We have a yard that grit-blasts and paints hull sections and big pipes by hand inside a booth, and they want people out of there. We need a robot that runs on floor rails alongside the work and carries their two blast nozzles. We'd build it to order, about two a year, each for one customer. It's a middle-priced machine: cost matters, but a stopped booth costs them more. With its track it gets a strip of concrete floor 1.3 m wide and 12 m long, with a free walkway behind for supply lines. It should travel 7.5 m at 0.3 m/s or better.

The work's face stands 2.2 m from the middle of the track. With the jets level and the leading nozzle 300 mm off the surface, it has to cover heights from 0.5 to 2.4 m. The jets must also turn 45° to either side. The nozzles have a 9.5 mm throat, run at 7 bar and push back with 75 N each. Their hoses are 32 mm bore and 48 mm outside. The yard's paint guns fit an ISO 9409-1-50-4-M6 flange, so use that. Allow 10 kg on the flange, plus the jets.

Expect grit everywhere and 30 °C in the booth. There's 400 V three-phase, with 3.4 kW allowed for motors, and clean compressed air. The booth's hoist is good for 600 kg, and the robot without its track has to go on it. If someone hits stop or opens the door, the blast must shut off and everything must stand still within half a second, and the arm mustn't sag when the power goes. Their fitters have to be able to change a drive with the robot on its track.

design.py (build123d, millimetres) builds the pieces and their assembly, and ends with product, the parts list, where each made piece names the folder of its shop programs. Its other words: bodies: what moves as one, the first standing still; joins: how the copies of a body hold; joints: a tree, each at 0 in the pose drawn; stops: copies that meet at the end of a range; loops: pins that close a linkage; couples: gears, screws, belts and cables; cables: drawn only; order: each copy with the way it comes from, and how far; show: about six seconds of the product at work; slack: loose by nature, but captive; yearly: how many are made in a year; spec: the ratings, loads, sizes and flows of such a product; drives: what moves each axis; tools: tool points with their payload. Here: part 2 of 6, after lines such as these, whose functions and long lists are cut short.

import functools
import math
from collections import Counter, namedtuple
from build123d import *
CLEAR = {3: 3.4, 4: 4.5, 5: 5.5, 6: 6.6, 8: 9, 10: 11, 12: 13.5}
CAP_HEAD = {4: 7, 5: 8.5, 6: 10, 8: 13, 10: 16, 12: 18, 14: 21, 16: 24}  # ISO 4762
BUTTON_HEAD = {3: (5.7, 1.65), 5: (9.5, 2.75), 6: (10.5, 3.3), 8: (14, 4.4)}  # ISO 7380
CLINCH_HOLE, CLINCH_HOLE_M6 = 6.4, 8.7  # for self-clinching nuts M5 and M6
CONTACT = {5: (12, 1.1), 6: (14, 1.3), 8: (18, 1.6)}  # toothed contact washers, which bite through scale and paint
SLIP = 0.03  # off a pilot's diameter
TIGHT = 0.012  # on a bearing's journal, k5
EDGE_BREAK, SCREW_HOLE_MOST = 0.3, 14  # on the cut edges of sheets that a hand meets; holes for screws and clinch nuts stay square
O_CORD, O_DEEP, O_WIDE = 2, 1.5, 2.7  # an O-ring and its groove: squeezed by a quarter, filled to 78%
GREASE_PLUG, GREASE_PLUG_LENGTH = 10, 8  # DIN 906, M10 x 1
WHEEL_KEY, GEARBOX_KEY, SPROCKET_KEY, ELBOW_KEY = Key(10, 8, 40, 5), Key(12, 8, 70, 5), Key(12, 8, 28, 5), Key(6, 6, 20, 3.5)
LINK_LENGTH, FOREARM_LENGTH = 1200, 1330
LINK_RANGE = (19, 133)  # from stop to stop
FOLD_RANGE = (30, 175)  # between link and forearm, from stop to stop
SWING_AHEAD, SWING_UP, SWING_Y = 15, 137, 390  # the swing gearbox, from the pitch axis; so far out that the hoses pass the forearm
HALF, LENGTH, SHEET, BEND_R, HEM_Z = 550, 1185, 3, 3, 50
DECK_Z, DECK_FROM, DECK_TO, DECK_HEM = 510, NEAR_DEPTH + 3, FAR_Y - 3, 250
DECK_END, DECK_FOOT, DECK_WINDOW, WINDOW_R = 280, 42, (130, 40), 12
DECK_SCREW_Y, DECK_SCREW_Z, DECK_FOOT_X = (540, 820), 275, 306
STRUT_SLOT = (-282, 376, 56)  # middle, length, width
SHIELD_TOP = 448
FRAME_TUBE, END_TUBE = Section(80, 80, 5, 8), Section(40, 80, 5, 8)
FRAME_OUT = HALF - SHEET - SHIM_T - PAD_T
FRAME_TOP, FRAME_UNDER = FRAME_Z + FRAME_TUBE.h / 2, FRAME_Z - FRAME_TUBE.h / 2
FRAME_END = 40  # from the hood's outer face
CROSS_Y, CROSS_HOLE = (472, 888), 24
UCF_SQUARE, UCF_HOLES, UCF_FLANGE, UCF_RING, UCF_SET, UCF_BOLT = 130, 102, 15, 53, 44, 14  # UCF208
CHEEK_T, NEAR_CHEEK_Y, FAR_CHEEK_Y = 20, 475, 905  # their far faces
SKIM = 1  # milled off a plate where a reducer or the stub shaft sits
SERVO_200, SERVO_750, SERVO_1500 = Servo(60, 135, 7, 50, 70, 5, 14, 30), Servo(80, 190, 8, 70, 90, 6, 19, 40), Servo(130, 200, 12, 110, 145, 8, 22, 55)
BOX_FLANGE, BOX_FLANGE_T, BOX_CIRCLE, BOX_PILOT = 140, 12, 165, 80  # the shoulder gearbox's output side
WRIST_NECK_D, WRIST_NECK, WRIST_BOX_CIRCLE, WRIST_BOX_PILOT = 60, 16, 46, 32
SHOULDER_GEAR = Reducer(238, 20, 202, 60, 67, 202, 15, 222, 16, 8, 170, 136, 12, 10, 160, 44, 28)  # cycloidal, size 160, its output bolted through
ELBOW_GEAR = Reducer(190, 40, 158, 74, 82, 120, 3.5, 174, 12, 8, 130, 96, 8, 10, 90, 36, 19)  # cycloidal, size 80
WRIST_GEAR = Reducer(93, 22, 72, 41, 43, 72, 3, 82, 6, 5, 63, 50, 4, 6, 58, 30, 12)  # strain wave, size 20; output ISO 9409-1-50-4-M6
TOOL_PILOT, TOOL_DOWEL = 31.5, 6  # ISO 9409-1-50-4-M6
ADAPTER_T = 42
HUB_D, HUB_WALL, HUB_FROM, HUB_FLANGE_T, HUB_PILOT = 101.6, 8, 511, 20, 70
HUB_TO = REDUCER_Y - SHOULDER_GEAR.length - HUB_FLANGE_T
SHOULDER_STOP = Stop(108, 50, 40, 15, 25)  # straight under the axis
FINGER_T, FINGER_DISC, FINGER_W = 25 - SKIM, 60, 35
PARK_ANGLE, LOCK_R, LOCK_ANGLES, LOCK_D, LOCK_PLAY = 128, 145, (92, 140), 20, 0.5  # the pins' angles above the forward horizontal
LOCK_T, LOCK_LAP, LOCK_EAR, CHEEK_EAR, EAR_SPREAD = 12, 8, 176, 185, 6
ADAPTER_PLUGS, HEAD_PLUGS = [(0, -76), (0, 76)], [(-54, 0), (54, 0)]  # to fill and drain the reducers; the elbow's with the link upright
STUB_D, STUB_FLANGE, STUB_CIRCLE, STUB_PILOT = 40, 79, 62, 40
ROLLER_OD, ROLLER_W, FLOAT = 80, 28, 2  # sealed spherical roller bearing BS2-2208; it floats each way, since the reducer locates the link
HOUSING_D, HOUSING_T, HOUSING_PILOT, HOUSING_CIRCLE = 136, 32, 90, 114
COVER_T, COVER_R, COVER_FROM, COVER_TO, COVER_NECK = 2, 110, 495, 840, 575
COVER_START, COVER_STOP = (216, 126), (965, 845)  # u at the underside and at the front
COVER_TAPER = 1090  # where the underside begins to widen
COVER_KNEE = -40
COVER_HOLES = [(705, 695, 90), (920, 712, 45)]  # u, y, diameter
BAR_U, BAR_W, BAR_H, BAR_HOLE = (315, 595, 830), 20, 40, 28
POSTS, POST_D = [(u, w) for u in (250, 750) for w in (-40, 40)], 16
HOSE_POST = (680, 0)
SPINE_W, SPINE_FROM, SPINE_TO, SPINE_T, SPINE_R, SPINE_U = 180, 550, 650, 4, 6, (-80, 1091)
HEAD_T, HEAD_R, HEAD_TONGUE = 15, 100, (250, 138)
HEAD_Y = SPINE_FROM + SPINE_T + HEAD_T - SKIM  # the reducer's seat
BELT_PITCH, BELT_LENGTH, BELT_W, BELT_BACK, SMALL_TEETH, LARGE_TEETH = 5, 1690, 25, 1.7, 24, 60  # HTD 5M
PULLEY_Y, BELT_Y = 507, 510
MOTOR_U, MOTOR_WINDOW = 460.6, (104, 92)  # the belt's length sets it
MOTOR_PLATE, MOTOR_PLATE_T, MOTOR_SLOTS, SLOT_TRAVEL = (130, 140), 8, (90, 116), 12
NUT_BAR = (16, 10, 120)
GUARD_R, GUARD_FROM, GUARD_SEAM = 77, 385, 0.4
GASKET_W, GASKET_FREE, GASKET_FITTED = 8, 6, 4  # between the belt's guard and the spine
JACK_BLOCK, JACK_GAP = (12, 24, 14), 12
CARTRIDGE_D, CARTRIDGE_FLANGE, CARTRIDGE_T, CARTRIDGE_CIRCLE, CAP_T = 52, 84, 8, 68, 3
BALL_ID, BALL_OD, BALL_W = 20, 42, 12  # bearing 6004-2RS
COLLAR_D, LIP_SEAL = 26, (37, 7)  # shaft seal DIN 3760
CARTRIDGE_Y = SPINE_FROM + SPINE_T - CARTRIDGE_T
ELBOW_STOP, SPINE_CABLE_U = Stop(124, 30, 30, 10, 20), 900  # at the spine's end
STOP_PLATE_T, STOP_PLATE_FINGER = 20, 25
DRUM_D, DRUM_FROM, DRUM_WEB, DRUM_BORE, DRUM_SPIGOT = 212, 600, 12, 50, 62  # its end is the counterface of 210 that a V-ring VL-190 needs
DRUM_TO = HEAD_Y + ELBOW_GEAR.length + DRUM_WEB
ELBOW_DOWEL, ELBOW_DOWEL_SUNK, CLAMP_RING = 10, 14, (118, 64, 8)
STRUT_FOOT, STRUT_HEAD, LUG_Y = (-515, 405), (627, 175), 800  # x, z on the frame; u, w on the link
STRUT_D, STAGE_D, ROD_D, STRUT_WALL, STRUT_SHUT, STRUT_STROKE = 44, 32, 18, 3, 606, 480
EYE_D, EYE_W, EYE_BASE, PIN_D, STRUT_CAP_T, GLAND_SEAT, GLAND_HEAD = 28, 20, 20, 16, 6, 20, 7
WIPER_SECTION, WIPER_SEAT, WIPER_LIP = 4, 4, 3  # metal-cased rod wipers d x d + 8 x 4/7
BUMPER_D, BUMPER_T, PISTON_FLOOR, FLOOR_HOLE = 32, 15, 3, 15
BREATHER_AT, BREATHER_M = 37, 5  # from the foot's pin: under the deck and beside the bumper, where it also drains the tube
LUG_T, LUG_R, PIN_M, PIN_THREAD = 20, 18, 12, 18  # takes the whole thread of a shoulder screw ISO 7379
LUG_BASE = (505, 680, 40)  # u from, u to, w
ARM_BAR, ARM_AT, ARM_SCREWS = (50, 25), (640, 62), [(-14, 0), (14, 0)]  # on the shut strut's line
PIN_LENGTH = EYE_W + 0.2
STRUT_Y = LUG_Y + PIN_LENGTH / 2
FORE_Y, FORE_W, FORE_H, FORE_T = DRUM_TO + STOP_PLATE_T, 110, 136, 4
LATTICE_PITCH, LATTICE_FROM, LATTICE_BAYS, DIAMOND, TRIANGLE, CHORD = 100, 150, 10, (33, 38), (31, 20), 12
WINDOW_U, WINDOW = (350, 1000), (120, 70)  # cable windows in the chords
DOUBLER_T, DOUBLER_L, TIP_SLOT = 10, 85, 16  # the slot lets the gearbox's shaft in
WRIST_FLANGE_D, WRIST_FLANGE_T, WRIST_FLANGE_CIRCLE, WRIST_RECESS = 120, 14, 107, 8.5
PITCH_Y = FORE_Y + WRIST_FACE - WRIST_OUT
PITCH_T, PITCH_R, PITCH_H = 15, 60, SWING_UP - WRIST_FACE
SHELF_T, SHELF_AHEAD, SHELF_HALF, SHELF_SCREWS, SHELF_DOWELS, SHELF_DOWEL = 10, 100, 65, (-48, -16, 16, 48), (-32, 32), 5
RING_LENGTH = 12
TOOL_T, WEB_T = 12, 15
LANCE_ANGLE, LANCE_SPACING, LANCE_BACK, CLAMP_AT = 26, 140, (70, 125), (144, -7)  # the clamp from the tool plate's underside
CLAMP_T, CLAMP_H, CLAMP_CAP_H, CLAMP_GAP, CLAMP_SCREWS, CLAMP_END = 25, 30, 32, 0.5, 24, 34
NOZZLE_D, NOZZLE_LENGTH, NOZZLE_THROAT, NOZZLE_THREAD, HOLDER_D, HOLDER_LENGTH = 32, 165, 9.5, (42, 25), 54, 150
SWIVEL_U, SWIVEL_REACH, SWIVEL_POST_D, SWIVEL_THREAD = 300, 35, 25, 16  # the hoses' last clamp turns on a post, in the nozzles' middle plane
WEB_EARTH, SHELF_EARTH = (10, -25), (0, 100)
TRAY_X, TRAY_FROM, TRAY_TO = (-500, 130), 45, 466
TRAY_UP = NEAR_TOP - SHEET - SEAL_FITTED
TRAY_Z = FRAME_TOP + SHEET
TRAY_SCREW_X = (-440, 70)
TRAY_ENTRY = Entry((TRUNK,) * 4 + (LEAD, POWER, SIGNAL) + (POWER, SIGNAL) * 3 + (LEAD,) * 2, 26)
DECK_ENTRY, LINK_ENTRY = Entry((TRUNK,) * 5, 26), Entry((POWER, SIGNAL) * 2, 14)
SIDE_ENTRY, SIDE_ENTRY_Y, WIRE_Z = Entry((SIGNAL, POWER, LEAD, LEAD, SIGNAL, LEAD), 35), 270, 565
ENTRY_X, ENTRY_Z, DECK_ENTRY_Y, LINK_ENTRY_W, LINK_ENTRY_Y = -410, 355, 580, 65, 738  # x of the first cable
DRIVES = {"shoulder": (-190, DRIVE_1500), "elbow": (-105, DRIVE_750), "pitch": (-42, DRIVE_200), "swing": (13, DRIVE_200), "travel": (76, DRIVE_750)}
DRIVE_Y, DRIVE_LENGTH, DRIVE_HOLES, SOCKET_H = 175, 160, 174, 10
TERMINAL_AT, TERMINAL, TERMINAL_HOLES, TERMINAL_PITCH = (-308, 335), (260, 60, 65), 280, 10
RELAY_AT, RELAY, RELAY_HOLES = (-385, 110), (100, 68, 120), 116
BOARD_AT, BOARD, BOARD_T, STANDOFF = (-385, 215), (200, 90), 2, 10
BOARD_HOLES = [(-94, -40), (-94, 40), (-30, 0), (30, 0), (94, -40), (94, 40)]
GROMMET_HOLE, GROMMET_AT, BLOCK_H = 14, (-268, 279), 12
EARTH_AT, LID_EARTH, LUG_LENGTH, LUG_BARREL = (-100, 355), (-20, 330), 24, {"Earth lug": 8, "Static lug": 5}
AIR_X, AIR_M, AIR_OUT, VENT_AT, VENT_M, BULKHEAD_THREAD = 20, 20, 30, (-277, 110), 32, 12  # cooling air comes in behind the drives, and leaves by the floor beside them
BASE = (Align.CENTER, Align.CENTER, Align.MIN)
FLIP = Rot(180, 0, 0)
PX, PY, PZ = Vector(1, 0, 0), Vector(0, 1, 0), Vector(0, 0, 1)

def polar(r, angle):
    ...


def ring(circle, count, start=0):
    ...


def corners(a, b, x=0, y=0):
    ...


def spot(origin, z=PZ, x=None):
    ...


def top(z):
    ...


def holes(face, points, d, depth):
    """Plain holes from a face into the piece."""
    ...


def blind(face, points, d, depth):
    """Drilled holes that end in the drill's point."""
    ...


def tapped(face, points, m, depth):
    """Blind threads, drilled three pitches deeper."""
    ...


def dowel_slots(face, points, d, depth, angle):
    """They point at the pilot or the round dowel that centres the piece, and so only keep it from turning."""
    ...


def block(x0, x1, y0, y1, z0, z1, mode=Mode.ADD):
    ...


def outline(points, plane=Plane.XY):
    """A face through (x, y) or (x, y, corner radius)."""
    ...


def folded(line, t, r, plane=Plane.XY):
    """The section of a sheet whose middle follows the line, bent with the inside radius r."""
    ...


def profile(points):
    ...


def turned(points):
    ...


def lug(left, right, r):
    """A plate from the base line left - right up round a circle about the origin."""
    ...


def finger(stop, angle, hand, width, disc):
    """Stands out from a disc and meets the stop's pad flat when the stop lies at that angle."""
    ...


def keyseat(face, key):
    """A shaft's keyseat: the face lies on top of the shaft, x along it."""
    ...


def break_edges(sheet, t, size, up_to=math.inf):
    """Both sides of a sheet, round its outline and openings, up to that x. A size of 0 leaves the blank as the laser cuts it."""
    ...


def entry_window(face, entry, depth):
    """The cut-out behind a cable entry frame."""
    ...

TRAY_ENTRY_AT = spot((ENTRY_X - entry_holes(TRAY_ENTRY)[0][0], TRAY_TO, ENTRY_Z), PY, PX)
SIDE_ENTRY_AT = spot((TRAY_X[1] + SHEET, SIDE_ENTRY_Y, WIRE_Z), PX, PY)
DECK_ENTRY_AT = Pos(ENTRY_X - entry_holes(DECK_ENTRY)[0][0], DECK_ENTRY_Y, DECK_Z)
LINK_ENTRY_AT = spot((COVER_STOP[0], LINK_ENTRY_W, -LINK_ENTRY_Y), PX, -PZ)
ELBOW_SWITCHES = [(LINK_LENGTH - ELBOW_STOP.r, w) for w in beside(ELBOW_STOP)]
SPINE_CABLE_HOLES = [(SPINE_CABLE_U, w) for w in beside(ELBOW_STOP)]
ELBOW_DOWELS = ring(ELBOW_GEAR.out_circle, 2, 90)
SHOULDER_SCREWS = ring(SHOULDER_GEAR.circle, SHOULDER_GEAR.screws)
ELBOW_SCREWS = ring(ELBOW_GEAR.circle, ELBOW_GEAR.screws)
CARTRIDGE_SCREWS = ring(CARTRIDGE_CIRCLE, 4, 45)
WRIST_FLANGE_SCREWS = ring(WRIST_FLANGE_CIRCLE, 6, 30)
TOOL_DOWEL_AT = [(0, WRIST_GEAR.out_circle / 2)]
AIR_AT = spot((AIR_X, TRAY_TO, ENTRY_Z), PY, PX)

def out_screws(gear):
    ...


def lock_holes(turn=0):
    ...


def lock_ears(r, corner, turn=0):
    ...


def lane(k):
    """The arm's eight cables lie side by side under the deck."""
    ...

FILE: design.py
def make_deck(edge=EDGE_BREAK):
    m, x = SHEET / 2, -FRAME_OUT - SHEET / 2
    line = [(x, DECK_HEM), (x, DECK_Z - m), (DECK_END + m, DECK_Z - m), (DECK_END + m, FRAME_TOP + m), (DECK_END + DECK_FOOT, FRAME_TOP + m)]
    with BuildPart() as deck:
        extrude(folded(line, SHEET, BEND_R, Plane.XZ.offset(-DECK_TO)), DECK_TO - DECK_FROM)
        with BuildSketch(Plane.XY.offset(DECK_Z)):
            with Locations((STRUT_SLOT[0], STRUT_Y)):
                RectangleRounded(*STRUT_SLOT[1:], 12)
        extrude(amount=-SHEET, mode=Mode.SUBTRACT)
        with BuildSketch(Plane.YZ.offset(DECK_END)):  # for the arm's cables
            with Locations((lane(3), ENTRY_Z)):
                RectangleRounded(*DECK_WINDOW, WINDOW_R)
        extrude(amount=SHEET, mode=Mode.SUBTRACT)
        entry_window(DECK_ENTRY_AT, DECK_ENTRY, SHEET)
        holes(Plane.YZ.offset(-FRAME_OUT).location, [(y, DECK_SCREW_Z) for y in DECK_SCREW_Y], CLEAR[5], SHEET)
        holes(top(FRAME_TOP + SHEET), DECK_FOOT_SCREWS, CLEAR[5], SHEET)
        break_edges(deck, SHEET, edge)
    return deck.part


def make_grit_shield(edge=EDGE_BREAK):
    """Shuts the bay toward the work, up to where the link passes."""
    with BuildPart() as shield:
        extrude(outline([(DECK_FROM, DECK_HEM, 3), (DECK_TO, DECK_HEM, 3), (DECK_TO, SHIELD_TOP, 3), (DECK_FROM, SHIELD_TOP, 3)]), SHEET)
        holes(top(SHEET), [(y, DECK_SCREW_Z) for y in DECK_SCREW_Y], CLEAR[5], SHEET)
        break_edges(shield, SHEET, edge)
    return shield.part


DECK_FOOT_SCREWS = [(DECK_FOOT_X, CROSS_Y[0] + CROSS_HOLE), (DECK_FOOT_X, CROSS_Y[1] - CROSS_HOLE)]
TRAY_SCREWS = [(x, y) for x in TRAY_SCREW_X for y in (FRAME_END + END_TUBE.w / 2, CROSS_Y[0] - CROSS_HOLE)]
DRIVE_SCREWS = [(x, DRIVE_Y + s * DRIVE_HOLES / 2) for x, _ in DRIVES.values() for s in (-1, 1)]
TERMINAL_SCREWS = [(x + s * span / 2, y) for (x, y), span in ((TERMINAL_AT, TERMINAL_HOLES), (RELAY_AT, RELAY_HOLES)) for s in (-1, 1)]
BOARD_SCREWS = [(BOARD_AT[0] + x, BOARD_AT[1] + y) for x, y in BOARD_HOLES]


def make_tray():
    """With its two ends a tub that the lid shuts, so that grit stays off the drives."""
    m = SHEET / 2
    with BuildPart() as tray:
        extrude(folded([(TRAY_FROM + m, TRAY_UP), (TRAY_FROM + m, TRAY_Z - m), (TRAY_TO - m, TRAY_Z - m), (TRAY_TO - m, TRAY_UP)], SHEET, BEND_R, Plane.YZ.offset(TRAY_X[0])), TRAY_X[1] - TRAY_X[0])
        holes(top(TRAY_Z), TRAY_SCREWS, CLEAR[5], SHEET)
        holes(top(TRAY_Z), DRIVE_SCREWS + TERMINAL_SCREWS, CLINCH_HOLE, SHEET)
        holes(top(TRAY_Z), BOARD_SCREWS, 4.2, SHEET)
        holes(top(TRAY_Z), [EARTH_AT], 6, SHEET)
        holes(top(TRAY_Z), [GROMMET_AT], GROMMET_HOLE, SHEET)
        entry_window(TRAY_ENTRY_AT, TRAY_ENTRY, SHEET)
        holes(AIR_AT, [(0, 0)], AIR_M + 0.5, SHEET)
        holes(top(TRAY_Z), [VENT_AT], VENT_M + 0.5, SHEET)
    return tray.part


def tray_end(x):
    r = BEND_R + SHEET
    return outline([(TRAY_FROM, FRAME_TOP, r), (TRAY_TO, FRAME_TOP, r), (TRAY_TO, TRAY_UP), (TRAY_FROM, TRAY_UP)], Plane.YZ.offset(x))


def make_left_tray_end():
    with BuildPart() as end:
        extrude(tray_end(TRAY_X[0] - SHEET), SHEET)
    return end.part


def make_right_tray_end():
    with BuildPart() as end:
        extrude(tray_end(TRAY_X[1]), SHEET)
        entry_window(SIDE_ENTRY_AT, SIDE_ENTRY, SHEET)
    return end.part


def make_brake_board():
    with BuildPart() as board:
        Box(*BOARD, BOARD_T, align=BASE)
        holes(top(BOARD_T), BOARD_HOLES, 3.2, BOARD_T)
    return board.part


# ================================================================ shoulder
ADAPTER_FLOOR, ADAPTER_THREAD = SHOULDER_GEAR.pilot_length + 1, 16
ADAPTER = [(SHOULDER_GEAR.pilot / 2, O_DEEP, 0.3), (SHOULDER_GEAR.pilot / 2 + O_WIDE, O_DEEP), (SHOULDER_GEAR.pilot / 2 + O_WIDE, 0), (SHOULDER_GEAR.outside / 2, 0, 1), (SHOULDER_GEAR.outside / 2, ADAPTER_T, 1),
           (BOX_PILOT / 2 + O_WIDE, ADAPTER_T), (BOX_PILOT / 2 + O_WIDE, ADAPTER_T - O_DEEP), (BOX_PILOT / 2, ADAPTER_T - O_DEEP, 0.3), (BOX_PILOT / 2, ADAPTER_FLOOR, 0.5), (SHOULDER_GEAR.pilot / 2, ADAPTER_FLOOR)]


def make_shoulder_adapter():
    """Shuts the reducer's grease room, with an O-ring in the mouth of each pilot."""
    with BuildPart() as adapter:
        revolve(profile(ADAPTER), Axis.Z)
        holes(top(ADAPTER_T), SHOULDER_SCREWS, CLEAR[SHOULDER_GEAR.screw], ADAPTER_T)
        tapped(top(ADAPTER_T), ring(BOX_CIRCLE, 4, 45), 8, ADAPTER_THREAD)
        holes(top(ADAPTER_T), ADAPTER_PLUGS, GREASE_PLUG, ADAPTER_T - ADAPTER_FLOOR)
    return adapter.part


STUB_SPIGOT, STUB_FLANGE_T, STUB_RELIEF = 6, 10, 18.8
STUB_Y = HUB_FROM - FINGER_T + STUB_SPIGOT
STUB_SEAT = STUB_Y - (NEAR_CHEEK_Y - CHEEK_T)
STUB_THREAD = (STUB_SEAT + ROLLER_W, STUB_SEAT + ROLLER_W + 11)  # M40 x 1.5 for locknut KM8
STUB = [(0, 0), ((STUB_PILOT - SLIP) / 2, 0, 1), ((STUB_PILOT - SLIP) / 2, STUB_SPIGOT), (STUB_FLANGE / 2, STUB_SPIGOT, 0.5), (STUB_FLANGE / 2, STUB_SPIGOT + STUB_FLANGE_T, 0.5),
        (23, STUB_SPIGOT + STUB_FLANGE_T), (23, STUB_SEAT, 0.5), ((STUB_D + TIGHT) / 2, STUB_SEAT), ((STUB_D + TIGHT) / 2, STUB_THREAD[0] - 4), (STUB_RELIEF, STUB_THREAD[0] - 4), (STUB_RELIEF, STUB_THREAD[0]),
        (STUB_D / 2, STUB_THREAD[0]), (STUB_D / 2, STUB_THREAD[1], 1.2), (0, STUB_THREAD[1])]


def make_stub_shaft():
    with BuildPart() as stub:
        revolve(profile(STUB), Axis.Z)
        holes(top(STUB_SPIGOT + STUB_FLANGE_T), ring(STUB_CIRCLE, 6), CLEAR[8], STUB_FLANGE_T)
    return stub.part


HOUSING_SPIGOT = 10
HOUSING = [(23.5, 0, 0.5), ((HOUSING_PILOT - SLIP) / 2, 0, 1), ((HOUSING_PILOT - SLIP) / 2, HOUSING_SPIGOT), (HOUSING_D / 2, HOUSING_SPIGOT, 1), (HOUSING_D / 2, HOUSING_SPIGOT + HOUSING_T, 1),
           (ROLLER_OD / 2, HOUSING_SPIGOT + HOUSING_T, 1), (ROLLER_OD / 2, HOUSING_SPIGOT - FLOAT), (36, HOUSING_SPIGOT - FLOAT, 0.5), (36, 5), (23.5, 5, 0.5)]  # its lip is a gap seal on the stub


def make_bearing_housing():
    with BuildPart() as housing:
        revolve(profile(HOUSING), Axis.Z)
        holes(top(HOUSING_SPIGOT + HOUSING_T), ring(HOUSING_CIRCLE, 6), CLEAR[8], HOUSING_T)
    return housing.part


CAP_SPIGOT, CAP_FLANGE = HOUSING_T - ROLLER_W - FLOAT, 8
BEARING_CAP = [(36, 0, 0.5), (ROLLER_OD / 2 - 0.1, 0, 0.5), (ROLLER_OD / 2 - 0.1, CAP_SPIGOT), (HOUSING_D / 2, CAP_SPIGOT, 0.5), (HOUSING_D / 2, CAP_SPIGOT + CAP_FLANGE, 1),
               (43, CAP_SPIGOT + CAP_FLANGE), (43, 19, 2), (16, 19, 0.5), (16, 14), (36, 14)]


def make_bearing_cap():
    with BuildPart() as cap:
        revolve(profile(BEARING_CAP), Axis.Z)
        holes(top(CAP_SPIGOT + CAP_FLANGE), ring(HOUSING_CIRCLE, 6), CLEAR[8], CAP_FLANGE)
    return cap.part


def make_hub_tube():
    with BuildPart() as tube:
        Cylinder(HUB_D / 2, HUB_TO - HUB_FROM, align=BASE)
        holes(top(HUB_TO - HUB_FROM), [(0, 0)], HUB_D - 2 * HUB_WALL, HUB_TO - HUB_FROM)
    return tube.part


HUB_SPIGOT = 5
HUB_FACE = HUB_SPIGOT + HUB_FLANGE_T
HUB_FLANGE = [(HUB_PILOT / 2, 0), (HUB_D / 2 - HUB_WALL - 0.2, 0, 1), (HUB_D / 2 - HUB_WALL - 0.2, HUB_SPIGOT), (SHOULDER_GEAR.output / 2, HUB_SPIGOT, 1), (SHOULDER_GEAR.output / 2, HUB_FACE, 0.5),
              (HUB_PILOT / 2, HUB_FACE, 0.5)]


def make_hub_flange():
    with BuildPart() as flange:
        revolve(profile(HUB_FLANGE), Axis.Z)
        holes(top(HUB_FACE), out_screws(SHOULDER_GEAR), SHOULDER_GEAR.out_screw, HUB_FLANGE_T)
    return flange.part


def make_lock_plate():
    """Lapped on the hub flange's back; its holes face the far cheek's when the link is parked."""
    inner, (first, last) = SHOULDER_GEAR.output / 2 - LOCK_LAP, (angle - PARK_ANGLE for angle in LOCK_ANGLES)
    with BuildPart() as plate:
        extrude(outline([polar(60, first - 30), *lock_ears(LOCK_EAR, 20, PARK_ANGLE), polar(60, last + 30)]), LOCK_T)
        holes(top(LOCK_T), [(0, 0)], 2 * inner, LOCK_T)
        holes(top(LOCK_T), lock_holes(PARK_ANGLE), LOCK_D + LOCK_PLAY, LOCK_T)
    return plate.part


def make_finger_plate():
    """Each of its two fingers covers a limit switch, then meets a pad of the stop."""
    with BuildPart() as plate:
        Cylinder(FINGER_DISC, FINGER_T, align=BASE)
        for angle, hand in zip(LINK_RANGE, (1, -1)):
            extrude(finger(SHOULDER_STOP, 270 - angle, hand, FINGER_W, FINGER_DISC), FINGER_T)
        holes(top(FINGER_T), [(0, 0)], STUB_PILOT, FINGER_T)
        chamfer(plate.edges().filter_by(GeomType.CIRCLE).filter_by(lambda e: abs(e.radius - STUB_PILOT / 2) < 0.01).sort_by(Axis.Z)[-1], 0.5)
        holes(top(FINGER_T), ring(STUB_CIRCLE, 6), 8, FINGER_T)
    return plate.part


# ================================================================ upper link
def spine_openings(z):
    holes(top(z), [(0, 0)], HUB_D + 0.3, SPINE_T)
    with BuildSketch(top(z) * Pos(MOTOR_U, 0)) as window:
        RectangleRounded(*MOTOR_WINDOW, 6)
    extrude(window.sketch, -SPINE_T, mode=Mode.SUBTRACT)


def make_spine_channel(edge=EDGE_BREAK):
    """Its web runs on round the elbow, as a seat for the belt guard's gasket."""
    w, m, depth, flat = (SPINE_W - SPINE_T) / 2, SPINE_T / 2, SPINE_TO - SPINE_FROM - SPINE_T, SPINE_W / 2 - SPINE_T - SPINE_R
    with BuildPart() as channel:
        extrude(folded([(-w, -depth), (-w, -m), (w, -m), (w, -depth)], SPINE_T, SPINE_R, Plane.YZ.offset(SPINE_U[0])), SPINE_U[1] - SPINE_U[0])
        extrude(Pos(LINK_LENGTH, 0) * lug((SPINE_U[1] - LINK_LENGTH, flat), (SPINE_U[1] - LINK_LENGTH, -flat), flat), -SPINE_T)
        spine_openings(0)
        holes(top(0), corners(*MOTOR_SLOTS, MOTOR_U), CLEAR[6], SPINE_T)
        holes(top(0), [(LINK_LENGTH, 0)], CARTRIDGE_FLANGE + 4, SPINE_T)
        holes(Pos(LINK_LENGTH, 0), HEAD_PLUGS, GREASE_PLUG + 2, SPINE_T)
        break_edges(channel, SPINE_T, edge, SPINE_U[1] + SPINE_T)  # the gasket's seat lies under the cover
    return channel.part


def make_spine_plate(edge=EDGE_BREAK):
    with BuildPart() as plate:
        block(*SPINE_U, -SPINE_W / 2, SPINE_W / 2, 0, SPINE_T)
        spine_openings(SPINE_T)
        block(SPINE_U[1] - ELBOW_STOP.length - 0.2, SPINE_U[1], -ELBOW_STOP.width / 2 - 0.2, ELBOW_STOP.width / 2 + 0.2, 0, SPINE_T, Mode.SUBTRACT)
        holes(top(SPINE_T), ELBOW_SWITCHES, 12, SPINE_T)
        holes(top(SPINE_T), SPINE_CABLE_HOLES, GROMMET_HOLE, SPINE_T)
        with Locations(ARM_AT):
            Box(ARM_BAR[0] + 0.4, ARM_BAR[1] + 0.4, SPINE_T, align=BASE, mode=Mode.SUBTRACT)
        break_edges(plate, SPINE_T, edge)
    return plate.part


STOP_POST_Y = (HEAD_Y + SKIM, FORE_Y - 2)


def make_elbow_stop():
    """Stands on the head plate and passes through the spine plate."""
    with BuildPart() as post:
        Box(ELBOW_STOP.length, ELBOW_STOP.width, STOP_POST_Y[1] - STOP_POST_Y[0], align=BASE)
    return post.part


HEAD_SEAT, HEAD_RECESS, HEAD_BOSS = ELBOW_GEAR.outside + 2, SKIM + 6, 79


def make_head_plate():
    """Carries the elbow reducer on a seat sunk in its face z = 0; grease passes under the reducer's pilot to the two plugs."""
    with BuildPart() as plate:
        Cylinder(HEAD_R, HEAD_T, align=BASE)
        extrude(outline([(0, -HEAD_TONGUE[1] / 2), (0, HEAD_TONGUE[1] / 2), (-HEAD_TONGUE[0], HEAD_TONGUE[1] / 2, 15), (-HEAD_TONGUE[0], -HEAD_TONGUE[1] / 2, 15)]), HEAD_T)
        holes(FLIP, [(0, 0)], HEAD_SEAT, SKIM)
        holes(FLIP, [(0, 0)], ELBOW_GEAR.pilot, HEAD_RECESS)
        Cylinder(HEAD_BOSS / 2, HEAD_RECESS, align=BASE)
        chamfer(plate.edges().filter_by(GeomType.CIRCLE).filter_by(lambda e: abs(e.radius - ELBOW_GEAR.pilot / 2) < 0.01).sort_by(Axis.Z)[0], 0.5)
        holes(top(HEAD_T), [(0, 0)], CARTRIDGE_D, HEAD_T)
        chamfer(plate.edges().filter_by(GeomType.CIRCLE).filter_by(lambda e: abs(e.radius - CARTRIDGE_D / 2) < 0.01).sort_by(Axis.Z)[-1], 1)
        holes(top(HEAD_T), HEAD_PLUGS, GREASE_PLUG, HEAD_T)
        holes(top(HEAD_T), ELBOW_SCREWS, ELBOW_GEAR.screw, HEAD_T)
        holes(top(HEAD_T), CARTRIDGE_SCREWS, 6, HEAD_T)
    return plate.part


BAR_LENGTH, POST_LENGTH = 2 * (COVER_R - COVER_T), COVER_TO - COVER_T - SPINE_TO


def make_cover_bar():
    with BuildPart() as bar:
        Box(BAR_W, BAR_H, BAR_LENGTH, align=BASE)
        tapped(top(BAR_LENGTH), [(0, BAR_HOLE - BAR_H / 2)], 6, 14)
        tapped(FLIP, [(0, BAR_H / 2 - BAR_HOLE)], 6, 14)
    return bar.part


def make_cover_post():
    with BuildPart() as post:
        Cylinder(POST_D / 2, POST_LENGTH, align=BASE)
        tapped(top(POST_LENGTH), [(0, 0)], 6, 14)
    return post.part


ARM_FROM = SPINE_FROM + SPINE_T
ARM_LENGTH = LUG_Y - LUG_T - ARM_FROM


def make_strut_arm():
    """Stands on the spine's web and passes through its plate."""
    with BuildPart() as arm:
        Box(*ARM_BAR, ARM_LENGTH, align=BASE)
        tapped(top(ARM_LENGTH), ARM_SCREWS, 10, 18)
    return arm.part


def make_strut_lug():
    u, w = STRUT_HEAD
    with BuildPart() as plate:
        extrude(lug(*[(end - u, LUG_BASE[2] - w) for end in LUG_BASE[:2]], LUG_R), LUG_T)
        holes(top(LUG_T), [(0, 0)], PIN_M, LUG_T)
        holes(Pos(ARM_AT[0] - u, ARM_AT[1] - w, LUG_T), ARM_SCREWS, CLEAR[10], LUG_T)
    return plate.part


def make_jack_block():
    with BuildPart() as jack:
        Box(JACK_BLOCK[2], JACK_BLOCK[1], JACK_BLOCK[0], align=BASE)
        holes(top(JACK_BLOCK[0]), [(MOTOR_PLATE_T / 2 + 2 - JACK_BLOCK[2] / 2, 0)], 6, JACK_BLOCK[0])
    return jack.part


def make_nut_bar():
    """Inside the spine, for the motor plate's screws."""
    with BuildPart() as bar:
        Box(*NUT_BAR, align=BASE)
        holes(spot((0, NUT_BAR[1] / 2, NUT_BAR[2] / 2), PY, PX), [(0, s * MOTOR_SLOTS[0] / 2) for s in (-1, 1)], 6, NUT_BAR[1])
    return bar.part


def make_motor_plate():
    """Slides on the spine to tension the belt."""
    with BuildPart() as plate:
        with BuildSketch():
            RectangleRounded(*MOTOR_PLATE, 6)
            with Locations(*corners(*MOTOR_SLOTS)):
                SlotCenterToCenter(SLOT_TRAVEL, CLEAR[6], mode=Mode.SUBTRACT)
        extrude(amount=MOTOR_PLATE_T)
        holes(top(MOTOR_PLATE_T), [(0, 0)], SERVO_750.pilot, MOTOR_PLATE_T)
        holes(top(MOTOR_PLATE_T), ring(SERVO_750.circle, 4, 45), SERVO_750.screw, MOTOR_PLATE_T)
    return plate.part


CARTRIDGE_LENGTH = 2 * BALL_W + LIP_SEAL[1]
CARTRIDGE = [(BALL_OD / 2, 0, 0.5), (CARTRIDGE_FLANGE / 2, 0, 0.5), (CARTRIDGE_FLANGE / 2, CARTRIDGE_T, 0.5), ((CARTRIDGE_D - SLIP) / 2, CARTRIDGE_T), ((CARTRIDGE_D - SLIP) / 2, CARTRIDGE_LENGTH, 1),
             (LIP_SEAL[0] / 2, CARTRIDGE_LENGTH, 0.5), (LIP_SEAL[0] / 2, 2 * BALL_W), (BALL_OD / 2, 2 * BALL_W)]


CARTRIDGE_RING, CARTRIDGE_GROOVE = CARTRIDGE_D - 2 * O_DEEP, CARTRIDGE_T + 6


def make_cartridge():
    """Holds the two bearings and the seal of the elbow's input shaft; an O-ring seals it in the head plate."""
    with BuildPart() as cartridge:
        revolve(profile(CARTRIDGE), Axis.Z)
        with BuildSketch(top(CARTRIDGE_GROOVE)):
            Circle(CARTRIDGE_D / 2)
            Circle(CARTRIDGE_RING / 2, mode=Mode.SUBTRACT)
        extrude(amount=O_WIDE, mode=Mode.SUBTRACT)
        holes(top(CARTRIDGE_T), CARTRIDGE_SCREWS, CLEAR[6], CARTRIDGE_T)
    return cartridge.part


def make_cartridge_cap():
    with BuildPart() as cap:
        Cylinder(CARTRIDGE_FLANGE / 2, CAP_T, align=BASE)
        holes(top(CAP_T), [(0, 0)], COLLAR_D + 4, CAP_T)
        holes(top(CAP_T), CARTRIDGE_SCREWS, CLEAR[6], CAP_T)
    return cap.part


SHAFT_Y = PULLEY_Y + 1
SHAFT_JOURNAL, SHAFT_COLLAR, SHAFT_LENGTH = CARTRIDGE_Y - SHAFT_Y - 1, CARTRIDGE_Y + 2 * BALL_W - SHAFT_Y, 101
SHAFT_SEATS = [(15, BALL_ID - 0.02, ELBOW_KEY), (SHAFT_LENGTH - 14, ELBOW_GEAR.shaft - 0.02, ELBOW_KEY)]
INPUT_SHAFT = [(0, 0), (SHAFT_SEATS[0][1] / 2, 0, 1), (SHAFT_SEATS[0][1] / 2, SHAFT_JOURNAL), ((BALL_ID + TIGHT) / 2, SHAFT_JOURNAL + 1), ((BALL_ID + TIGHT) / 2, SHAFT_COLLAR), (COLLAR_D / 2, SHAFT_COLLAR, 0.5),
               (COLLAR_D / 2, SHAFT_COLLAR + LIP_SEAL[1], 0.5), (SHAFT_SEATS[1][1] / 2, SHAFT_COLLAR + LIP_SEAL[1]), (SHAFT_SEATS[1][1] / 2, SHAFT_LENGTH, 1), (0, SHAFT_LENGTH)]
SHAFT_THREAD = 16


def make_input_shaft():
    """From the large pulley into the elbow reducer."""
    with BuildPart() as shaft:
        revolve(profile(INPUT_SHAFT), Axis.Z)
        tapped(FLIP, [(0, 0)], 6, SHAFT_THREAD)
        for z, d, key in SHAFT_SEATS:
            keyseat(spot((d / 2, 0, z), PX, PZ), key)
    return shaft.part


PULLEY_W = 2 * (BELT_Y - PULLEY_Y) + BELT_W
SPACER_LENGTH = CARTRIDGE_Y - PULLEY_Y - PULLEY_W
SPACER = [(10.1, 0), (COLLAR_D / 2, 0, 0.3), (COLLAR_D / 2, SPACER_LENGTH, 0.3), (10.1, SPACER_LENGTH)]


def make_pulley_spacer():
    """Between the large pulley and the bearings' inner rings."""
    with BuildPart() as spacer:
        revolve(profile(SPACER), Axis.Z)
    return spacer.part


def make_pulley_washer():
    with BuildPart() as washer:
        Cylinder(15, CAP_T, align=BASE)
        holes(top(CAP_T), [(0, 0)], CLEAR[6], CAP_T)
    return washer.part


def make_cover_face(edge=EDGE_BREAK):
    with BuildPart() as face:
        with BuildSketch():
            with BuildLine():
                Polyline((LINK_LENGTH, COVER_R), (COVER_START[0], COVER_R), (COVER_START[1], -COVER_R), (LINK_LENGTH, -COVER_R))
                ThreePointArc((LINK_LENGTH, -COVER_R), (LINK_LENGTH + COVER_R, 0), (LINK_LENGTH, COVER_R))
            make_face()
        extrude(amount=COVER_T, dir=PZ)
        break_edges(face, COVER_T, edge)
    return face.part


RIM_Y = COVER_FROM + COVER_T

def make_cover_rim(edge=EDGE_BREAK):
    """One strip: underside, the round top and the front. z = 0 is its near edge."""
    depth, inner = COVER_TO - COVER_T - RIM_Y, COVER_R - COVER_T
    with BuildPart() as rim:
        with BuildSketch(Pos(LINK_LENGTH, 0)):
            Circle(COVER_R)
            Circle(inner, mode=Mode.SUBTRACT)
            Rectangle(2 * COVER_R, 2 * COVER_R, align=(Align.MAX, Align.CENTER), mode=Mode.SUBTRACT)
        extrude(amount=RIM_Y - COVER_NECK)
        for start, stop, taper, w in zip(COVER_START, COVER_STOP, (COVER_TAPER, COVER_STOP[1]), (COVER_R, -inner)):
            side = Plane.XZ.offset(-w)
            extrude(outline([(start, 0), (LINK_LENGTH, 0), (LINK_LENGTH, RIM_Y - COVER_NECK), (taper, RIM_Y - COVER_NECK, 10), (stop, -depth), (start, -depth)], side), COVER_T)
            holes(side.location * top(COVER_T), [(u, RIM_Y - SPINE_TO - BAR_HOLE) for u in BAR_U], CLEAR[6], COVER_T)
        for u, y, d in COVER_HOLES:
            holes(Plane.XZ.offset(-inner).location, [(u, RIM_Y - y)], d, COVER_T)
        block(STRUT_HEAD[0] - 85, STRUT_HEAD[0] + 39, inner, COVER_R, -depth, RIM_Y - LUG_Y + LUG_T + 3, Mode.SUBTRACT)
        break_edges(rim, COVER_T, edge)
    return rim.part


def make_belt_guard():
    """A fence round the belt, from the cover's face into a gasket on the spine; it comes off with the cover."""
    middle, span = (GUARD_FROM + LINK_LENGTH) / 2, LINK_LENGTH - GUARD_FROM
    with BuildPart() as guard:
        with BuildSketch(Pos(middle, 0)):
            SlotCenterToCenter(span, 2 * GUARD_R)
            SlotCenterToCenter(span, 2 * (GUARD_R - COVER_T), mode=Mode.SUBTRACT)
            Rectangle(GUARD_SEAM, 2 * GUARD_R, align=(Align.CENTER, Align.MAX), mode=Mode.SUBTRACT)
        extrude(amount=RIM_Y - SPINE_FROM + GASKET_FITTED)
    return guard.part


def make_cover_back(edge=EDGE_BREAK):
    with BuildPart() as back:
        extrude(outline([(COVER_START[0], COVER_R), (COVER_START[1], -COVER_R), (COVER_STOP[1], -COVER_R), (COVER_STOP[0], COVER_KNEE), (COVER_STOP[0], COVER_R)]), COVER_T)
        holes(top(COVER_T), [*POSTS, HOSE_POST], CLEAR[6], COVER_T)
        break_edges(back, COVER_T, edge)
    return back.part


def make_cover_end(edge=EDGE_BREAK):
    """Shuts the deep part toward the elbow, and leaves room for the folded forearm."""
    u, w = COVER_STOP[0] - COVER_T / 2, COVER_R - COVER_T - 0.5
    with BuildPart() as end:
        extrude(folded([(u, w), (u, COVER_KNEE + 1), (COVER_STOP[1] + 4, 1 - w)], COVER_T, COVER_T, Plane.XY.offset(COVER_T - COVER_TO)), COVER_TO - COVER_T - SPINE_TO - 3)
        entry_window(LINK_ENTRY_AT, LINK_ENTRY, COVER_T)
        break_edges(end, COVER_T, edge)
    return end.part


# ================================================================ strut
STRUT_BASE = EYE_BASE + STRUT_CAP_T
STRUT_FEET = STRUT_BASE + BUMPER_T + PISTON_FLOOR  # of stage and rod, when it is shut
GLAND_STEP = GLAND_HEAD + WIPER_LIP + 1
STAGE_TOP = STRUT_SHUT - EYE_BASE - GLAND_STEP
TUBE_TOP = STAGE_TOP - GLAND_STEP
TUBE_LENGTH, STAGE_LENGTH, ROD_LENGTH = TUBE_TOP - STRUT_BASE, STAGE_TOP - STRUT_FEET, STRUT_SHUT - EYE_BASE - STRUT_FEET
BREATHER_FACE = spot((STRUT_D / 2, 0, BREATHER_AT - STRUT_BASE), PX)


def strut_member(d, wall, length):
    with BuildPart() as member:
        Cylinder(d / 2, length, align=BASE)
        if wall:
            holes(top(length), [(0, 0)], d - 2 * wall, length)
    return member.part


def make_strut_tube():
    """Greased inside. The strut's only opening is this one, for its filter."""
    with BuildPart() as tube:
        add(strut_member(STRUT_D, STRUT_WALL, TUBE_LENGTH))
        holes(BREATHER_FACE, [(0, 0)], BREATHER_M, 2 * STRUT_WALL)
    return tube.part


def make_strut_stage():
    return strut_member(STAGE_D, STRUT_WALL, STAGE_LENGTH)


def make_strut_rod():
    return strut_member(ROD_D, 0, ROD_LENGTH)


def make_strut_cap():
    with BuildPart() as cap:
        Cylinder(STRUT_D / 2, STRUT_CAP_T, align=BASE)
    return cap.part


EYE_HOLE = PIN_D + 0.2


def make_strut_eye():
    with BuildPart() as eye:
        extrude(lug((-EYE_D / 2, -EYE_BASE), (EYE_D / 2, -EYE_BASE), EYE_D / 2), EYE_W)
        holes(top(EYE_W), [(0, 0)], EYE_HOLE, EYE_W)
    return eye.part


def gland_profile(outer, inner):
    """Guides the inner member in the outer one's mouth, and holds its wiper."""
    bore, seat, end, wiper = inner / 2 + 0.15, outer / 2 - STRUT_WALL - 0.1, GLAND_SEAT + GLAND_HEAD, inner / 2 + WIPER_SECTION
    return [(bore, 0, 0.5), (seat, 0, 0.5), (seat, GLAND_SEAT), (outer / 2, GLAND_SEAT), (outer / 2, end, 0.5), (wiper, end, 0.3), (wiper, end - WIPER_SEAT), (bore, end - WIPER_SEAT)]


def piston_profile(outer, inner, mouth, floor=0):
    """Meets the gland in the outer member's mouth at the stroke's end. The stage's has a floor, by which rod and stage stand on the bumper."""
    bore, outside, length = inner / 2 + 0.1, outer / 2 - STRUT_WALL - 0.2, mouth - GLAND_SEAT - STRUT_STROKE - STRUT_FEET
    foot = [(bore, 0), (FLOOR_HOLE / 2, 0), (FLOOR_HOLE / 2, -floor)] if floor else [(bore, 0)]
    return [*foot, (outside, -floor, 0.5), (outside, length, 0.5), (bore, length, 0.5)]


STAGE_PISTON, ROD_PISTON = piston_profile(STRUT_D, STAGE_D, TUBE_TOP, PISTON_FLOOR), piston_profile(STAGE_D, ROD_D, STAGE_TOP)


def make_tube_gland():
    return turned(gland_profile(STRUT_D, STAGE_D))


def make_stage_gland():
    return turned(gland_profile(STAGE_D, ROD_D))


def make_stage_piston():
    return turned(STAGE_PISTON)


def make_rod_piston():
    return turned(ROD_PISTON)


# ================================================================ forearm
DRUM_LENGTH = DRUM_TO - DRUM_FROM
DRUM_END = DRUM_LENGTH + STOP_PLATE_T + 10
DRUM = [(ELBOW_GEAR.outside / 2 + 0.6, 0, 0.5), (DRUM_D / 2, 0, 0.5), (DRUM_D / 2, DRUM_LENGTH, 3), (DRUM_SPIGOT / 2, DRUM_LENGTH), (DRUM_SPIGOT / 2, DRUM_END, 1),
        (DRUM_BORE / 2, DRUM_END, 0.5), (DRUM_BORE / 2, DRUM_LENGTH - DRUM_WEB, 1), (ELBOW_GEAR.outside / 2 + 0.6, DRUM_LENGTH - DRUM_WEB)]


def make_elbow_hub():
    """Its skirt runs over the reducer's case, and a V-ring shuts the gap."""
    with BuildPart() as hub:
        revolve(profile(DRUM), Axis.Z)
        holes(top(DRUM_LENGTH), out_screws(ELBOW_GEAR), CLEAR[10], DRUM_WEB)
        dowel_slots(top(DRUM_LENGTH), ELBOW_DOWELS, ELBOW_DOWEL, DRUM_WEB, 90)
    return hub.part


def diamond(u, a, b):
    return outline([(u - a, 0, 5), (u, -b, 5), (u + a, 0, 5), (u, b, 5)])


def lattice_side():
    edge, cuts = FORE_H / 2 - CHORD, []
    for k in range(LATTICE_BAYS):
        u = LATTICE_FROM + k * LATTICE_PITCH
        cuts.append(diamond(u, *DIAMOND))
        u += LATTICE_PITCH / 2
        cuts += [outline([(u - TRIANGLE[0], s * edge, 4), (u + TRIANGLE[0], s * edge, 4), (u, s * TRIANGLE[1], 4)]) for s in (-1, 1)]
    with BuildSketch() as side:
        with Locations((FOREARM_LENGTH / 2, 0)):
            SlotCenterToCenter(FOREARM_LENGTH, FORE_H)
        add(cuts, mode=Mode.SUBTRACT)
    return side.sketch


def root_holes(face, depth):
    holes(face, [(0, 0)], DRUM_SPIGOT + 0.4, depth)
    holes(face, out_screws(ELBOW_GEAR), CLEAR[10], depth)
    holes(face, ELBOW_DOWELS[:1], ELBOW_DOWEL, depth)
    dowel_slots(face, ELBOW_DOWELS[1:], ELBOW_DOWEL, depth, 90)


def make_stop_plate():
    """Each of its two fingers covers a limit switch, then meets a pad of the elbow's stop."""
    with BuildPart() as plate:
        Cylinder(FORE_H / 2, STOP_PLATE_T, align=BASE)
        for angle, hand in zip(FOLD_RANGE, (1, -1)):
            extrude(finger(ELBOW_STOP, -angle, hand, STOP_PLATE_FINGER, FORE_H / 2), STOP_PLATE_T)
        root_holes(top(STOP_PLATE_T), STOP_PLATE_T)
    return plate.part


def make_clamp_ring():
    """Spreads the forearm screws' force over the soft aluminium."""
    outside, bore, t = CLAMP_RING
    with BuildPart() as washer:
        Cylinder(outside / 2, t, align=BASE)
        holes(top(t), [(0, 0)], bore, t)
        holes(top(t), out_screws(ELBOW_GEAR), CLEAR[10], t)
    return washer.part


def wrist_holes(face, screw_hole, depth):
    holes(face, [(0, 0)], WRIST_NECK_D + 0.6, depth)
    holes(face, WRIST_FLANGE_SCREWS, screw_hole, depth)


def make_near_lattice(edge=EDGE_BREAK):
    with BuildPart() as side:
        extrude(lattice_side(), FORE_T)
        root_holes(top(FORE_T), FORE_T)
        wrist_holes(Pos(FOREARM_LENGTH, 0, FORE_T), CLEAR[5], FORE_T)
        block(FOREARM_LENGTH, FOREARM_LENGTH + FORE_H, -TIP_SLOT / 2, TIP_SLOT / 2, 0, FORE_T, Mode.SUBTRACT)
        holes(top(FORE_T), [(SWIVEL_U, 0)], SWIVEL_POST_D + 0.2, FORE_T)
        break_edges(side, FORE_T, edge)
    return side.part


def make_far_lattice(edge=EDGE_BREAK):
    with BuildPart() as side:
        extrude(lattice_side(), FORE_T)
        holes(top(FORE_T), out_screws(ELBOW_GEAR), 20, FORE_T)  # for the hub screws
        holes(top(FORE_T), [(SWIVEL_U, 0)], CLEAR[10], FORE_T)
        break_edges(side, FORE_T, edge)
    return side.part


SWIVEL_FROM = FORE_Y + FORE_W - FORE_T
SWIVEL_POST_LENGTH = SWIVEL_FROM - SWING_Y - SWIVEL_REACH


def make_hose_post():
    """Passes through the near lattice and is screwed to the far one."""
    with BuildPart() as post:
        Cylinder(SWIVEL_POST_D / 2, SWIVEL_POST_LENGTH, align=BASE)
        for end in (top(SWIVEL_POST_LENGTH), FLIP):
            tapped(end, [(0, 0)], 10, SWIVEL_THREAD + 2)
    return post.part


CHORD_W, HEEL_LEG = FORE_W - 2 * FORE_T, 30


def make_chord(edge=EDGE_BREAK):
    """Top and bottom of the forearm."""
    bays = [u for u in range(LATTICE_FROM, FOREARM_LENGTH - 150, LATTICE_PITCH) if min(abs(u - at) for at in WINDOW_U) > WINDOW[0] / 2 + DIAMOND[0] + 5]
    with BuildPart() as chord:
        with BuildSketch():
            with Locations((HEEL_LEG, 0)):
                Rectangle(FOREARM_LENGTH - HEEL_LEG, CHORD_W, align=(Align.MIN, Align.CENTER))
            add([diamond(u, DIAMOND[0], DIAMOND[1]) for u in bays], mode=Mode.SUBTRACT)
            with Locations(*[(u, 0) for u in WINDOW_U]):
                RectangleRounded(*WINDOW, WINDOW_R, mode=Mode.SUBTRACT)
        extrude(amount=FORE_T)
        break_edges(chord, FORE_T, edge)
    return chord.part


def make_heel():
    with BuildPart() as heel:
        with BuildSketch():
            with Locations((FORE_H / 2, 0)):
                SlotCenterToCenter(FORE_H, FORE_H)
                SlotCenterToCenter(FORE_H, FORE_H - 2 * FORE_T, mode=Mode.SUBTRACT)
            with Locations((HEEL_LEG, 0)):
                Rectangle(2 * FORE_H, 2 * FORE_H, align=(Align.MIN, Align.CENTER), mode=Mode.SUBTRACT)
        extrude(amount=CHORD_W)
    return heel.part


def doubler():
    r = FORE_H / 2 - FORE_T - 0.5
    return lug((-r, -DOUBLER_L), (r, -DOUBLER_L), r).rotate(Axis.Z, 90)


def make_root_doubler():
    with BuildPart() as plate:
        extrude(doubler(), DOUBLER_T)
        root_holes(top(DOUBLER_T), DOUBLER_T)
    return plate.part


def make_wrist_doubler():
    with BuildPart() as plate:
        extrude(doubler(), DOUBLER_T)
        wrist_holes(top(DOUBLER_T), 5, DOUBLER_T)
        block(-FORE_H, 0, -TIP_SLOT / 2, TIP_SLOT / 2, 0, DOUBLER_T, Mode.SUBTRACT)
    return plate.part


# ================================================================ wrist and tool
WRIST_FLANGE = [(WRIST_BOX_PILOT / 2, 0, 0.5), (WRIST_FLANGE_D / 2, 0, 0.5), (WRIST_FLANGE_D / 2, WRIST_FLANGE_T, 1), (WRIST_GEAR.pilot / 2, WRIST_FLANGE_T, 0.5),
                (WRIST_GEAR.pilot / 2, WRIST_FLANGE_T - WRIST_RECESS), (WRIST_BOX_PILOT / 2, WRIST_FLANGE_T - WRIST_RECESS)]


def make_wrist_flange():
    with BuildPart() as flange:
        revolve(profile(WRIST_FLANGE), Axis.Z)
        holes(top(WRIST_FLANGE_T), ring(WRIST_BOX_CIRCLE, 4, 45) + WRIST_FLANGE_SCREWS, CLEAR[5], WRIST_FLANGE_T)
        holes(top(WRIST_FLANGE_T), ring(WRIST_GEAR.circle, WRIST_GEAR.screws), WRIST_GEAR.screw, WRIST_FLANGE_T)
    return flange.part


CENTRING_RING = [(10, 0), ((TOOL_PILOT - SLIP) / 2, 0, 0.8), ((TOOL_PILOT - SLIP) / 2, RING_LENGTH, 0.8), (10, RING_LENGTH)]
RING_SEAT = RING_LENGTH / 2 + 0.1


def make_centring_ring():
    with BuildPart() as bush:
        revolve(profile(CENTRING_RING), Axis.Z)
    return bush.part


def make_pitch_plate():
    edge = spot((0, PITCH_H, PITCH_T / 2), PY, PX)
    with BuildPart() as plate:
        extrude(lug((PITCH_R, PITCH_H), (-PITCH_R, PITCH_H), PITCH_R), PITCH_T)
        holes(FLIP, [(0, 0)], TOOL_PILOT, RING_SEAT)
        holes(top(PITCH_T), out_screws(WRIST_GEAR), CLEAR[6], PITCH_T)
        holes(top(PITCH_T), TOOL_DOWEL_AT, TOOL_DOWEL, PITCH_T)
        tapped(edge, [(x, 0) for x in SHELF_SCREWS], 6, 13)
        blind(edge, [(x, 0) for x in SHELF_DOWELS], SHELF_DOWEL, 12)
    return plate.part


SHELF_EDGE = PITCH_Y - SWING_Y


def make_shelf():
    root, y = -SWING_AHEAD - PITCH_R, SHELF_EDGE - PITCH_T / 2
    with BuildPart() as shelf:
        extrude(outline([(root, SHELF_EDGE), (root, -SHELF_HALF, 30), (SHELF_AHEAD, -SHELF_HALF, 20), (SHELF_AHEAD, 60, 20), (root + 2 * PITCH_R, SHELF_EDGE)]), SHELF_T)
        wrist_holes(top(SHELF_T), 5, SHELF_T)
        holes(top(SHELF_T), [(x - SWING_AHEAD, y) for x in SHELF_SCREWS], CLEAR[6], SHELF_T)
        holes(top(SHELF_T), [(SHELF_DOWELS[0] - SWING_AHEAD, y)], SHELF_DOWEL, SHELF_T)
        dowel_slots(top(SHELF_T), [(SHELF_DOWELS[1] - SWING_AHEAD, y)], SHELF_DOWEL, SHELF_T, 0)
        holes(top(SHELF_T), [SHELF_EARTH], 6, SHELF_T)
    return shelf.part


TOOL_SPIGOT = 5
TOOL_PLATE = [(0, -TOOL_SPIGOT), ((TOOL_PILOT - SLIP) / 2, -TOOL_SPIGOT, 0.8), ((TOOL_PILOT - SLIP) / 2, 0), (WRIST_GEAR.output / 2, 0, 0.5), (WRIST_GEAR.output / 2, TOOL_T, 0.5), (0, TOOL_T)]


def make_tool_plate():
    """Mates with the flange ISO 9409-1-50-4-M6."""
    with BuildPart() as plate:
        revolve(profile(TOOL_PLATE), Axis.Z)
        holes(top(TOOL_T), out_screws(WRIST_GEAR), CLEAR[6], TOOL_T)
        dowel_slots(top(TOOL_T), TOOL_DOWEL_AT, TOOL_DOWEL, TOOL_T, 90)
    return plate.part


def make_tool_web():
    back = [(Pos(*CLAMP_AT) * Rot(0, 0, LANCE_ANGLE) * Pos(-CLAMP_T / 2, n)).position for n in (CLAMP_H - 2, 2)]
    with BuildPart() as web:
        extrude(outline([(-24, 0), (52, 0, 6), (58, 44, 10), (100, 44, 15), *((p.X, p.Y) for p in back), (30, -36, 15), (16, -52, 8), (-12, -52, 8)]), WEB_T)
        holes(top(WEB_T), [WEB_EARTH], 6, WEB_T)
    return web.part


def make_clamp_bar():
    half = LANCE_SPACING / 2
    with BuildPart() as bar:
        extrude(outline([(-half - CLAMP_END, CLAMP_GAP), (half + CLAMP_END, CLAMP_GAP), (half + CLAMP_END, CLAMP_H, 4), (-half - CLAMP_END, CLAMP_H, 4)]), CLAMP_T)
        holes(top(CLAMP_T), [(-half, 0), (half, 0)], NOZZLE_D, CLAMP_T)
        holes(spot((0, CLAMP_H, CLAMP_T / 2), PY, PX), [(a * half + b * CLAMP_SCREWS, 0) for a in (-1, 1) for b in (-1, 1)], 6, CLAMP_H)
    return bar.part


def make_clamp_cap():
    under = spot((0, -CLAMP_CAP_H, CLAMP_T / 2), -PY, PX)
    with BuildPart() as cap:
        extrude(outline([(-CLAMP_END, -CLAMP_GAP), (CLAMP_END, -CLAMP_GAP), (CLAMP_END, -CLAMP_CAP_H, 4), (-CLAMP_END, -CLAMP_CAP_H, 4)]), CLAMP_T)
        holes(top(CLAMP_T), [(0, 0)], NOZZLE_D, CLAMP_T)
        holes(under, [(-CLAMP_SCREWS, 0), (CLAMP_SCREWS, 0)], CLEAR[6], CLAMP_CAP_H)
        holes(under, [(0, 0)], 8, CLAMP_CAP_H)  # takes the grip
    return cap.part


# ================================================================ bought parts
def headed(points, socket, height, depth):
    with BuildPart() as screw:
        revolve(profile(points), Axis.Z)
        with BuildSketch(top(height)):
            RegularPolygon(socket / 2, 6, major_radius=False)
        extrude(amount=-depth, mode=Mode.SUBTRACT)
    return screw.part


@functools.cache
def make_cap_screw(m, length):
    return headed([(0, -length), (m / 2, -length, 0.5), (m / 2, 0), (CAP_HEAD[m] / 2, 0), (CAP_HEAD[m] / 2, m, m / 12), (0, m)], 0.8 * m, m, 0.55 * m)


@functools.cache
def make_button_screw(m, length):
    d, h = BUTTON_HEAD[m]
    return headed([(0, -length), (m / 2, -length, 0.4), (m / 2, 0), (d / 2, 0), (d / 2, 0.15 * h), (0.45 * d, 0.4 * h), (0.33 * d, 0.8 * h), (0.22 * d, h), (0, h)], 0.6 * m, h, 0.6 * h)


def make_set_screw(m, length):
    return headed([(0, -length), (m / 2, -length, 0.6), (m / 2, 0), (0, 0)], m / 2, 0, 3)


def make_strut_pin():
    end, r = -PIN_LENGTH - PIN_THREAD, (PIN_D - SLIP) / 2
    return headed([(0, end), (PIN_M / 2, end, 0.6), (PIN_M / 2, -PIN_LENGTH), (r, -PIN_LENGTH), (r, 0), (12, 0), (12, 11, 1), (0, 11)], 8, 11, 6)


def make_wiper(d):
    """Drawn free: its case is pressed into the gland, and its lip grips the rod."""
    r, outside, end = d / 2, d / 2 + WIPER_SECTION + 0.05, WIPER_SEAT + WIPER_LIP
    return turned([(r + 1, 0), (outside, 0, 0.4), (outside, WIPER_SEAT), (r + 2.2, WIPER_SEAT), (r + 0.7, end), (r - 0.15, end), (r - 0.15, end - 0.5), (r + 1, WIPER_SEAT - 1)])


def make_breather():
    """Its porous head lets air through, and no grit."""
    with BuildPart() as breather:
        add(make_bolt(BREATHER_M, 8, 4, STRUT_WALL))
        holes(FLIP * top(STRUT_WALL), [(0, 0)], 2.5, STRUT_WALL + 2)
    return breather.part


def make_o_ring(bore):
    with BuildPart() as seal:
        Torus((bore + O_CORD) / 2, O_CORD / 2)
    return seal.part


def make_hose_screw():
    return headed([(0, -9.5), (0.4, -9.5), (2.1, -6.1), (2.1, 0), (4, 0), (4, 2), (2.6, 3.5), (0, 3.5)], 2.5, 3.5, 2)


def make_lock_pin():
    """Its two balls are left out."""
    r = LOCK_D / 2 - 0.03
    return turned([(0, -100), (r, -100, 2), (r, 0), (15, 0), (15, 6), (11, 12), (11, 24), (20, 32), (20, 38, 1), (6, 38), (6, 44, 0.5), (0, 44)])


def make_nut(m, flats, height):
    with BuildPart() as nut:
        with BuildSketch():
            RegularPolygon(flats / 2, 6, major_radius=False)
            Circle(m / 2, mode=Mode.SUBTRACT)
        extrude(amount=height)
    return nut.part


def make_ring(bore, outside, width, edge=0.0):
    return turned([(r / 2, z, *([edge] if edge else [])) for r, z in ((bore, 0), (outside, 0), (outside, width), (bore, width))])


def make_bolt(m, flats, height, length):
    with BuildPart() as bolt:
        with BuildSketch():
            RegularPolygon(flats / 2, 6, major_radius=False)
        extrude(amount=height)
        revolve(profile([(0, -length), (m / 2, -length, 0.5), (m / 2, 0), (0, 0)]), Axis.Z)
    return bolt.part


def make_contact_washer(m):
    return make_ring(m + 0.2, *CONTACT[m])


def make_earth_lug(barrel):
    with BuildPart() as terminal:
        Cylinder(6, 1, align=BASE)
        block(-LUG_LENGTH, 0, -barrel / 3, barrel / 3, 0, 1)
        with Locations(spot((-LUG_LENGTH, 0, barrel / 2 + 0.3), PX)):
            Cylinder(barrel / 2, 12, align=BASE)
        holes(top(1), [(0, 0)], 6.4, 1)
    return terminal.part


def make_dowel(d, length):
    return turned([(0, 0), (d / 2, 0, d / 10), (d / 2, length, d / 10), (0, length)])


def make_clinch_nut(m, shank, body, height):
    return turned([(m / 2, -0.9), (shank / 2, -0.9), (shank / 2, 0), (body / 2, 0), (body / 2, height), (m / 2, height)])


def make_locknut():
    with BuildPart() as nut:
        revolve(profile([(STUB_D / 2, 0), (25, 0), (29, 2), (29, 9, 0.5), (STUB_D / 2, 9)]), Axis.Z)
        with PolarLocations(29, 4):
            Box(5, 6, 18, mode=Mode.SUBTRACT)
    return nut.part


def make_key(key):
    with BuildPart() as bar:
        with BuildSketch():
            SlotOverall(key.length, key.width)
        extrude(amount=key.height)
    return bar.part


def make_flange_bearing():
    with BuildPart() as housing:
        with BuildSketch():
            RectangleRounded(UCF_SQUARE, UCF_SQUARE, 14)
        extrude(amount=UCF_FLANGE)
        revolve(profile([(0, UCF_FLANGE), (54, UCF_FLANGE), (50, 36, 3), (0, 36)]), Axis.Z)
        revolve(profile([(0, 0), (UCF_RING / 2 + 0.05, 0), (UCF_RING / 2 + 0.05, 10), (34, 10), (34, 30), (UCF_RING / 2 + 0.05, 30), (UCF_RING / 2 + 0.05, 36), (0, 36)]), Axis.Z, mode=Mode.SUBTRACT)
        holes(top(UCF_FLANGE), corners(UCF_HOLES, UCF_HOLES), UCF_BOLT + 2, UCF_FLANGE)
    return housing.part
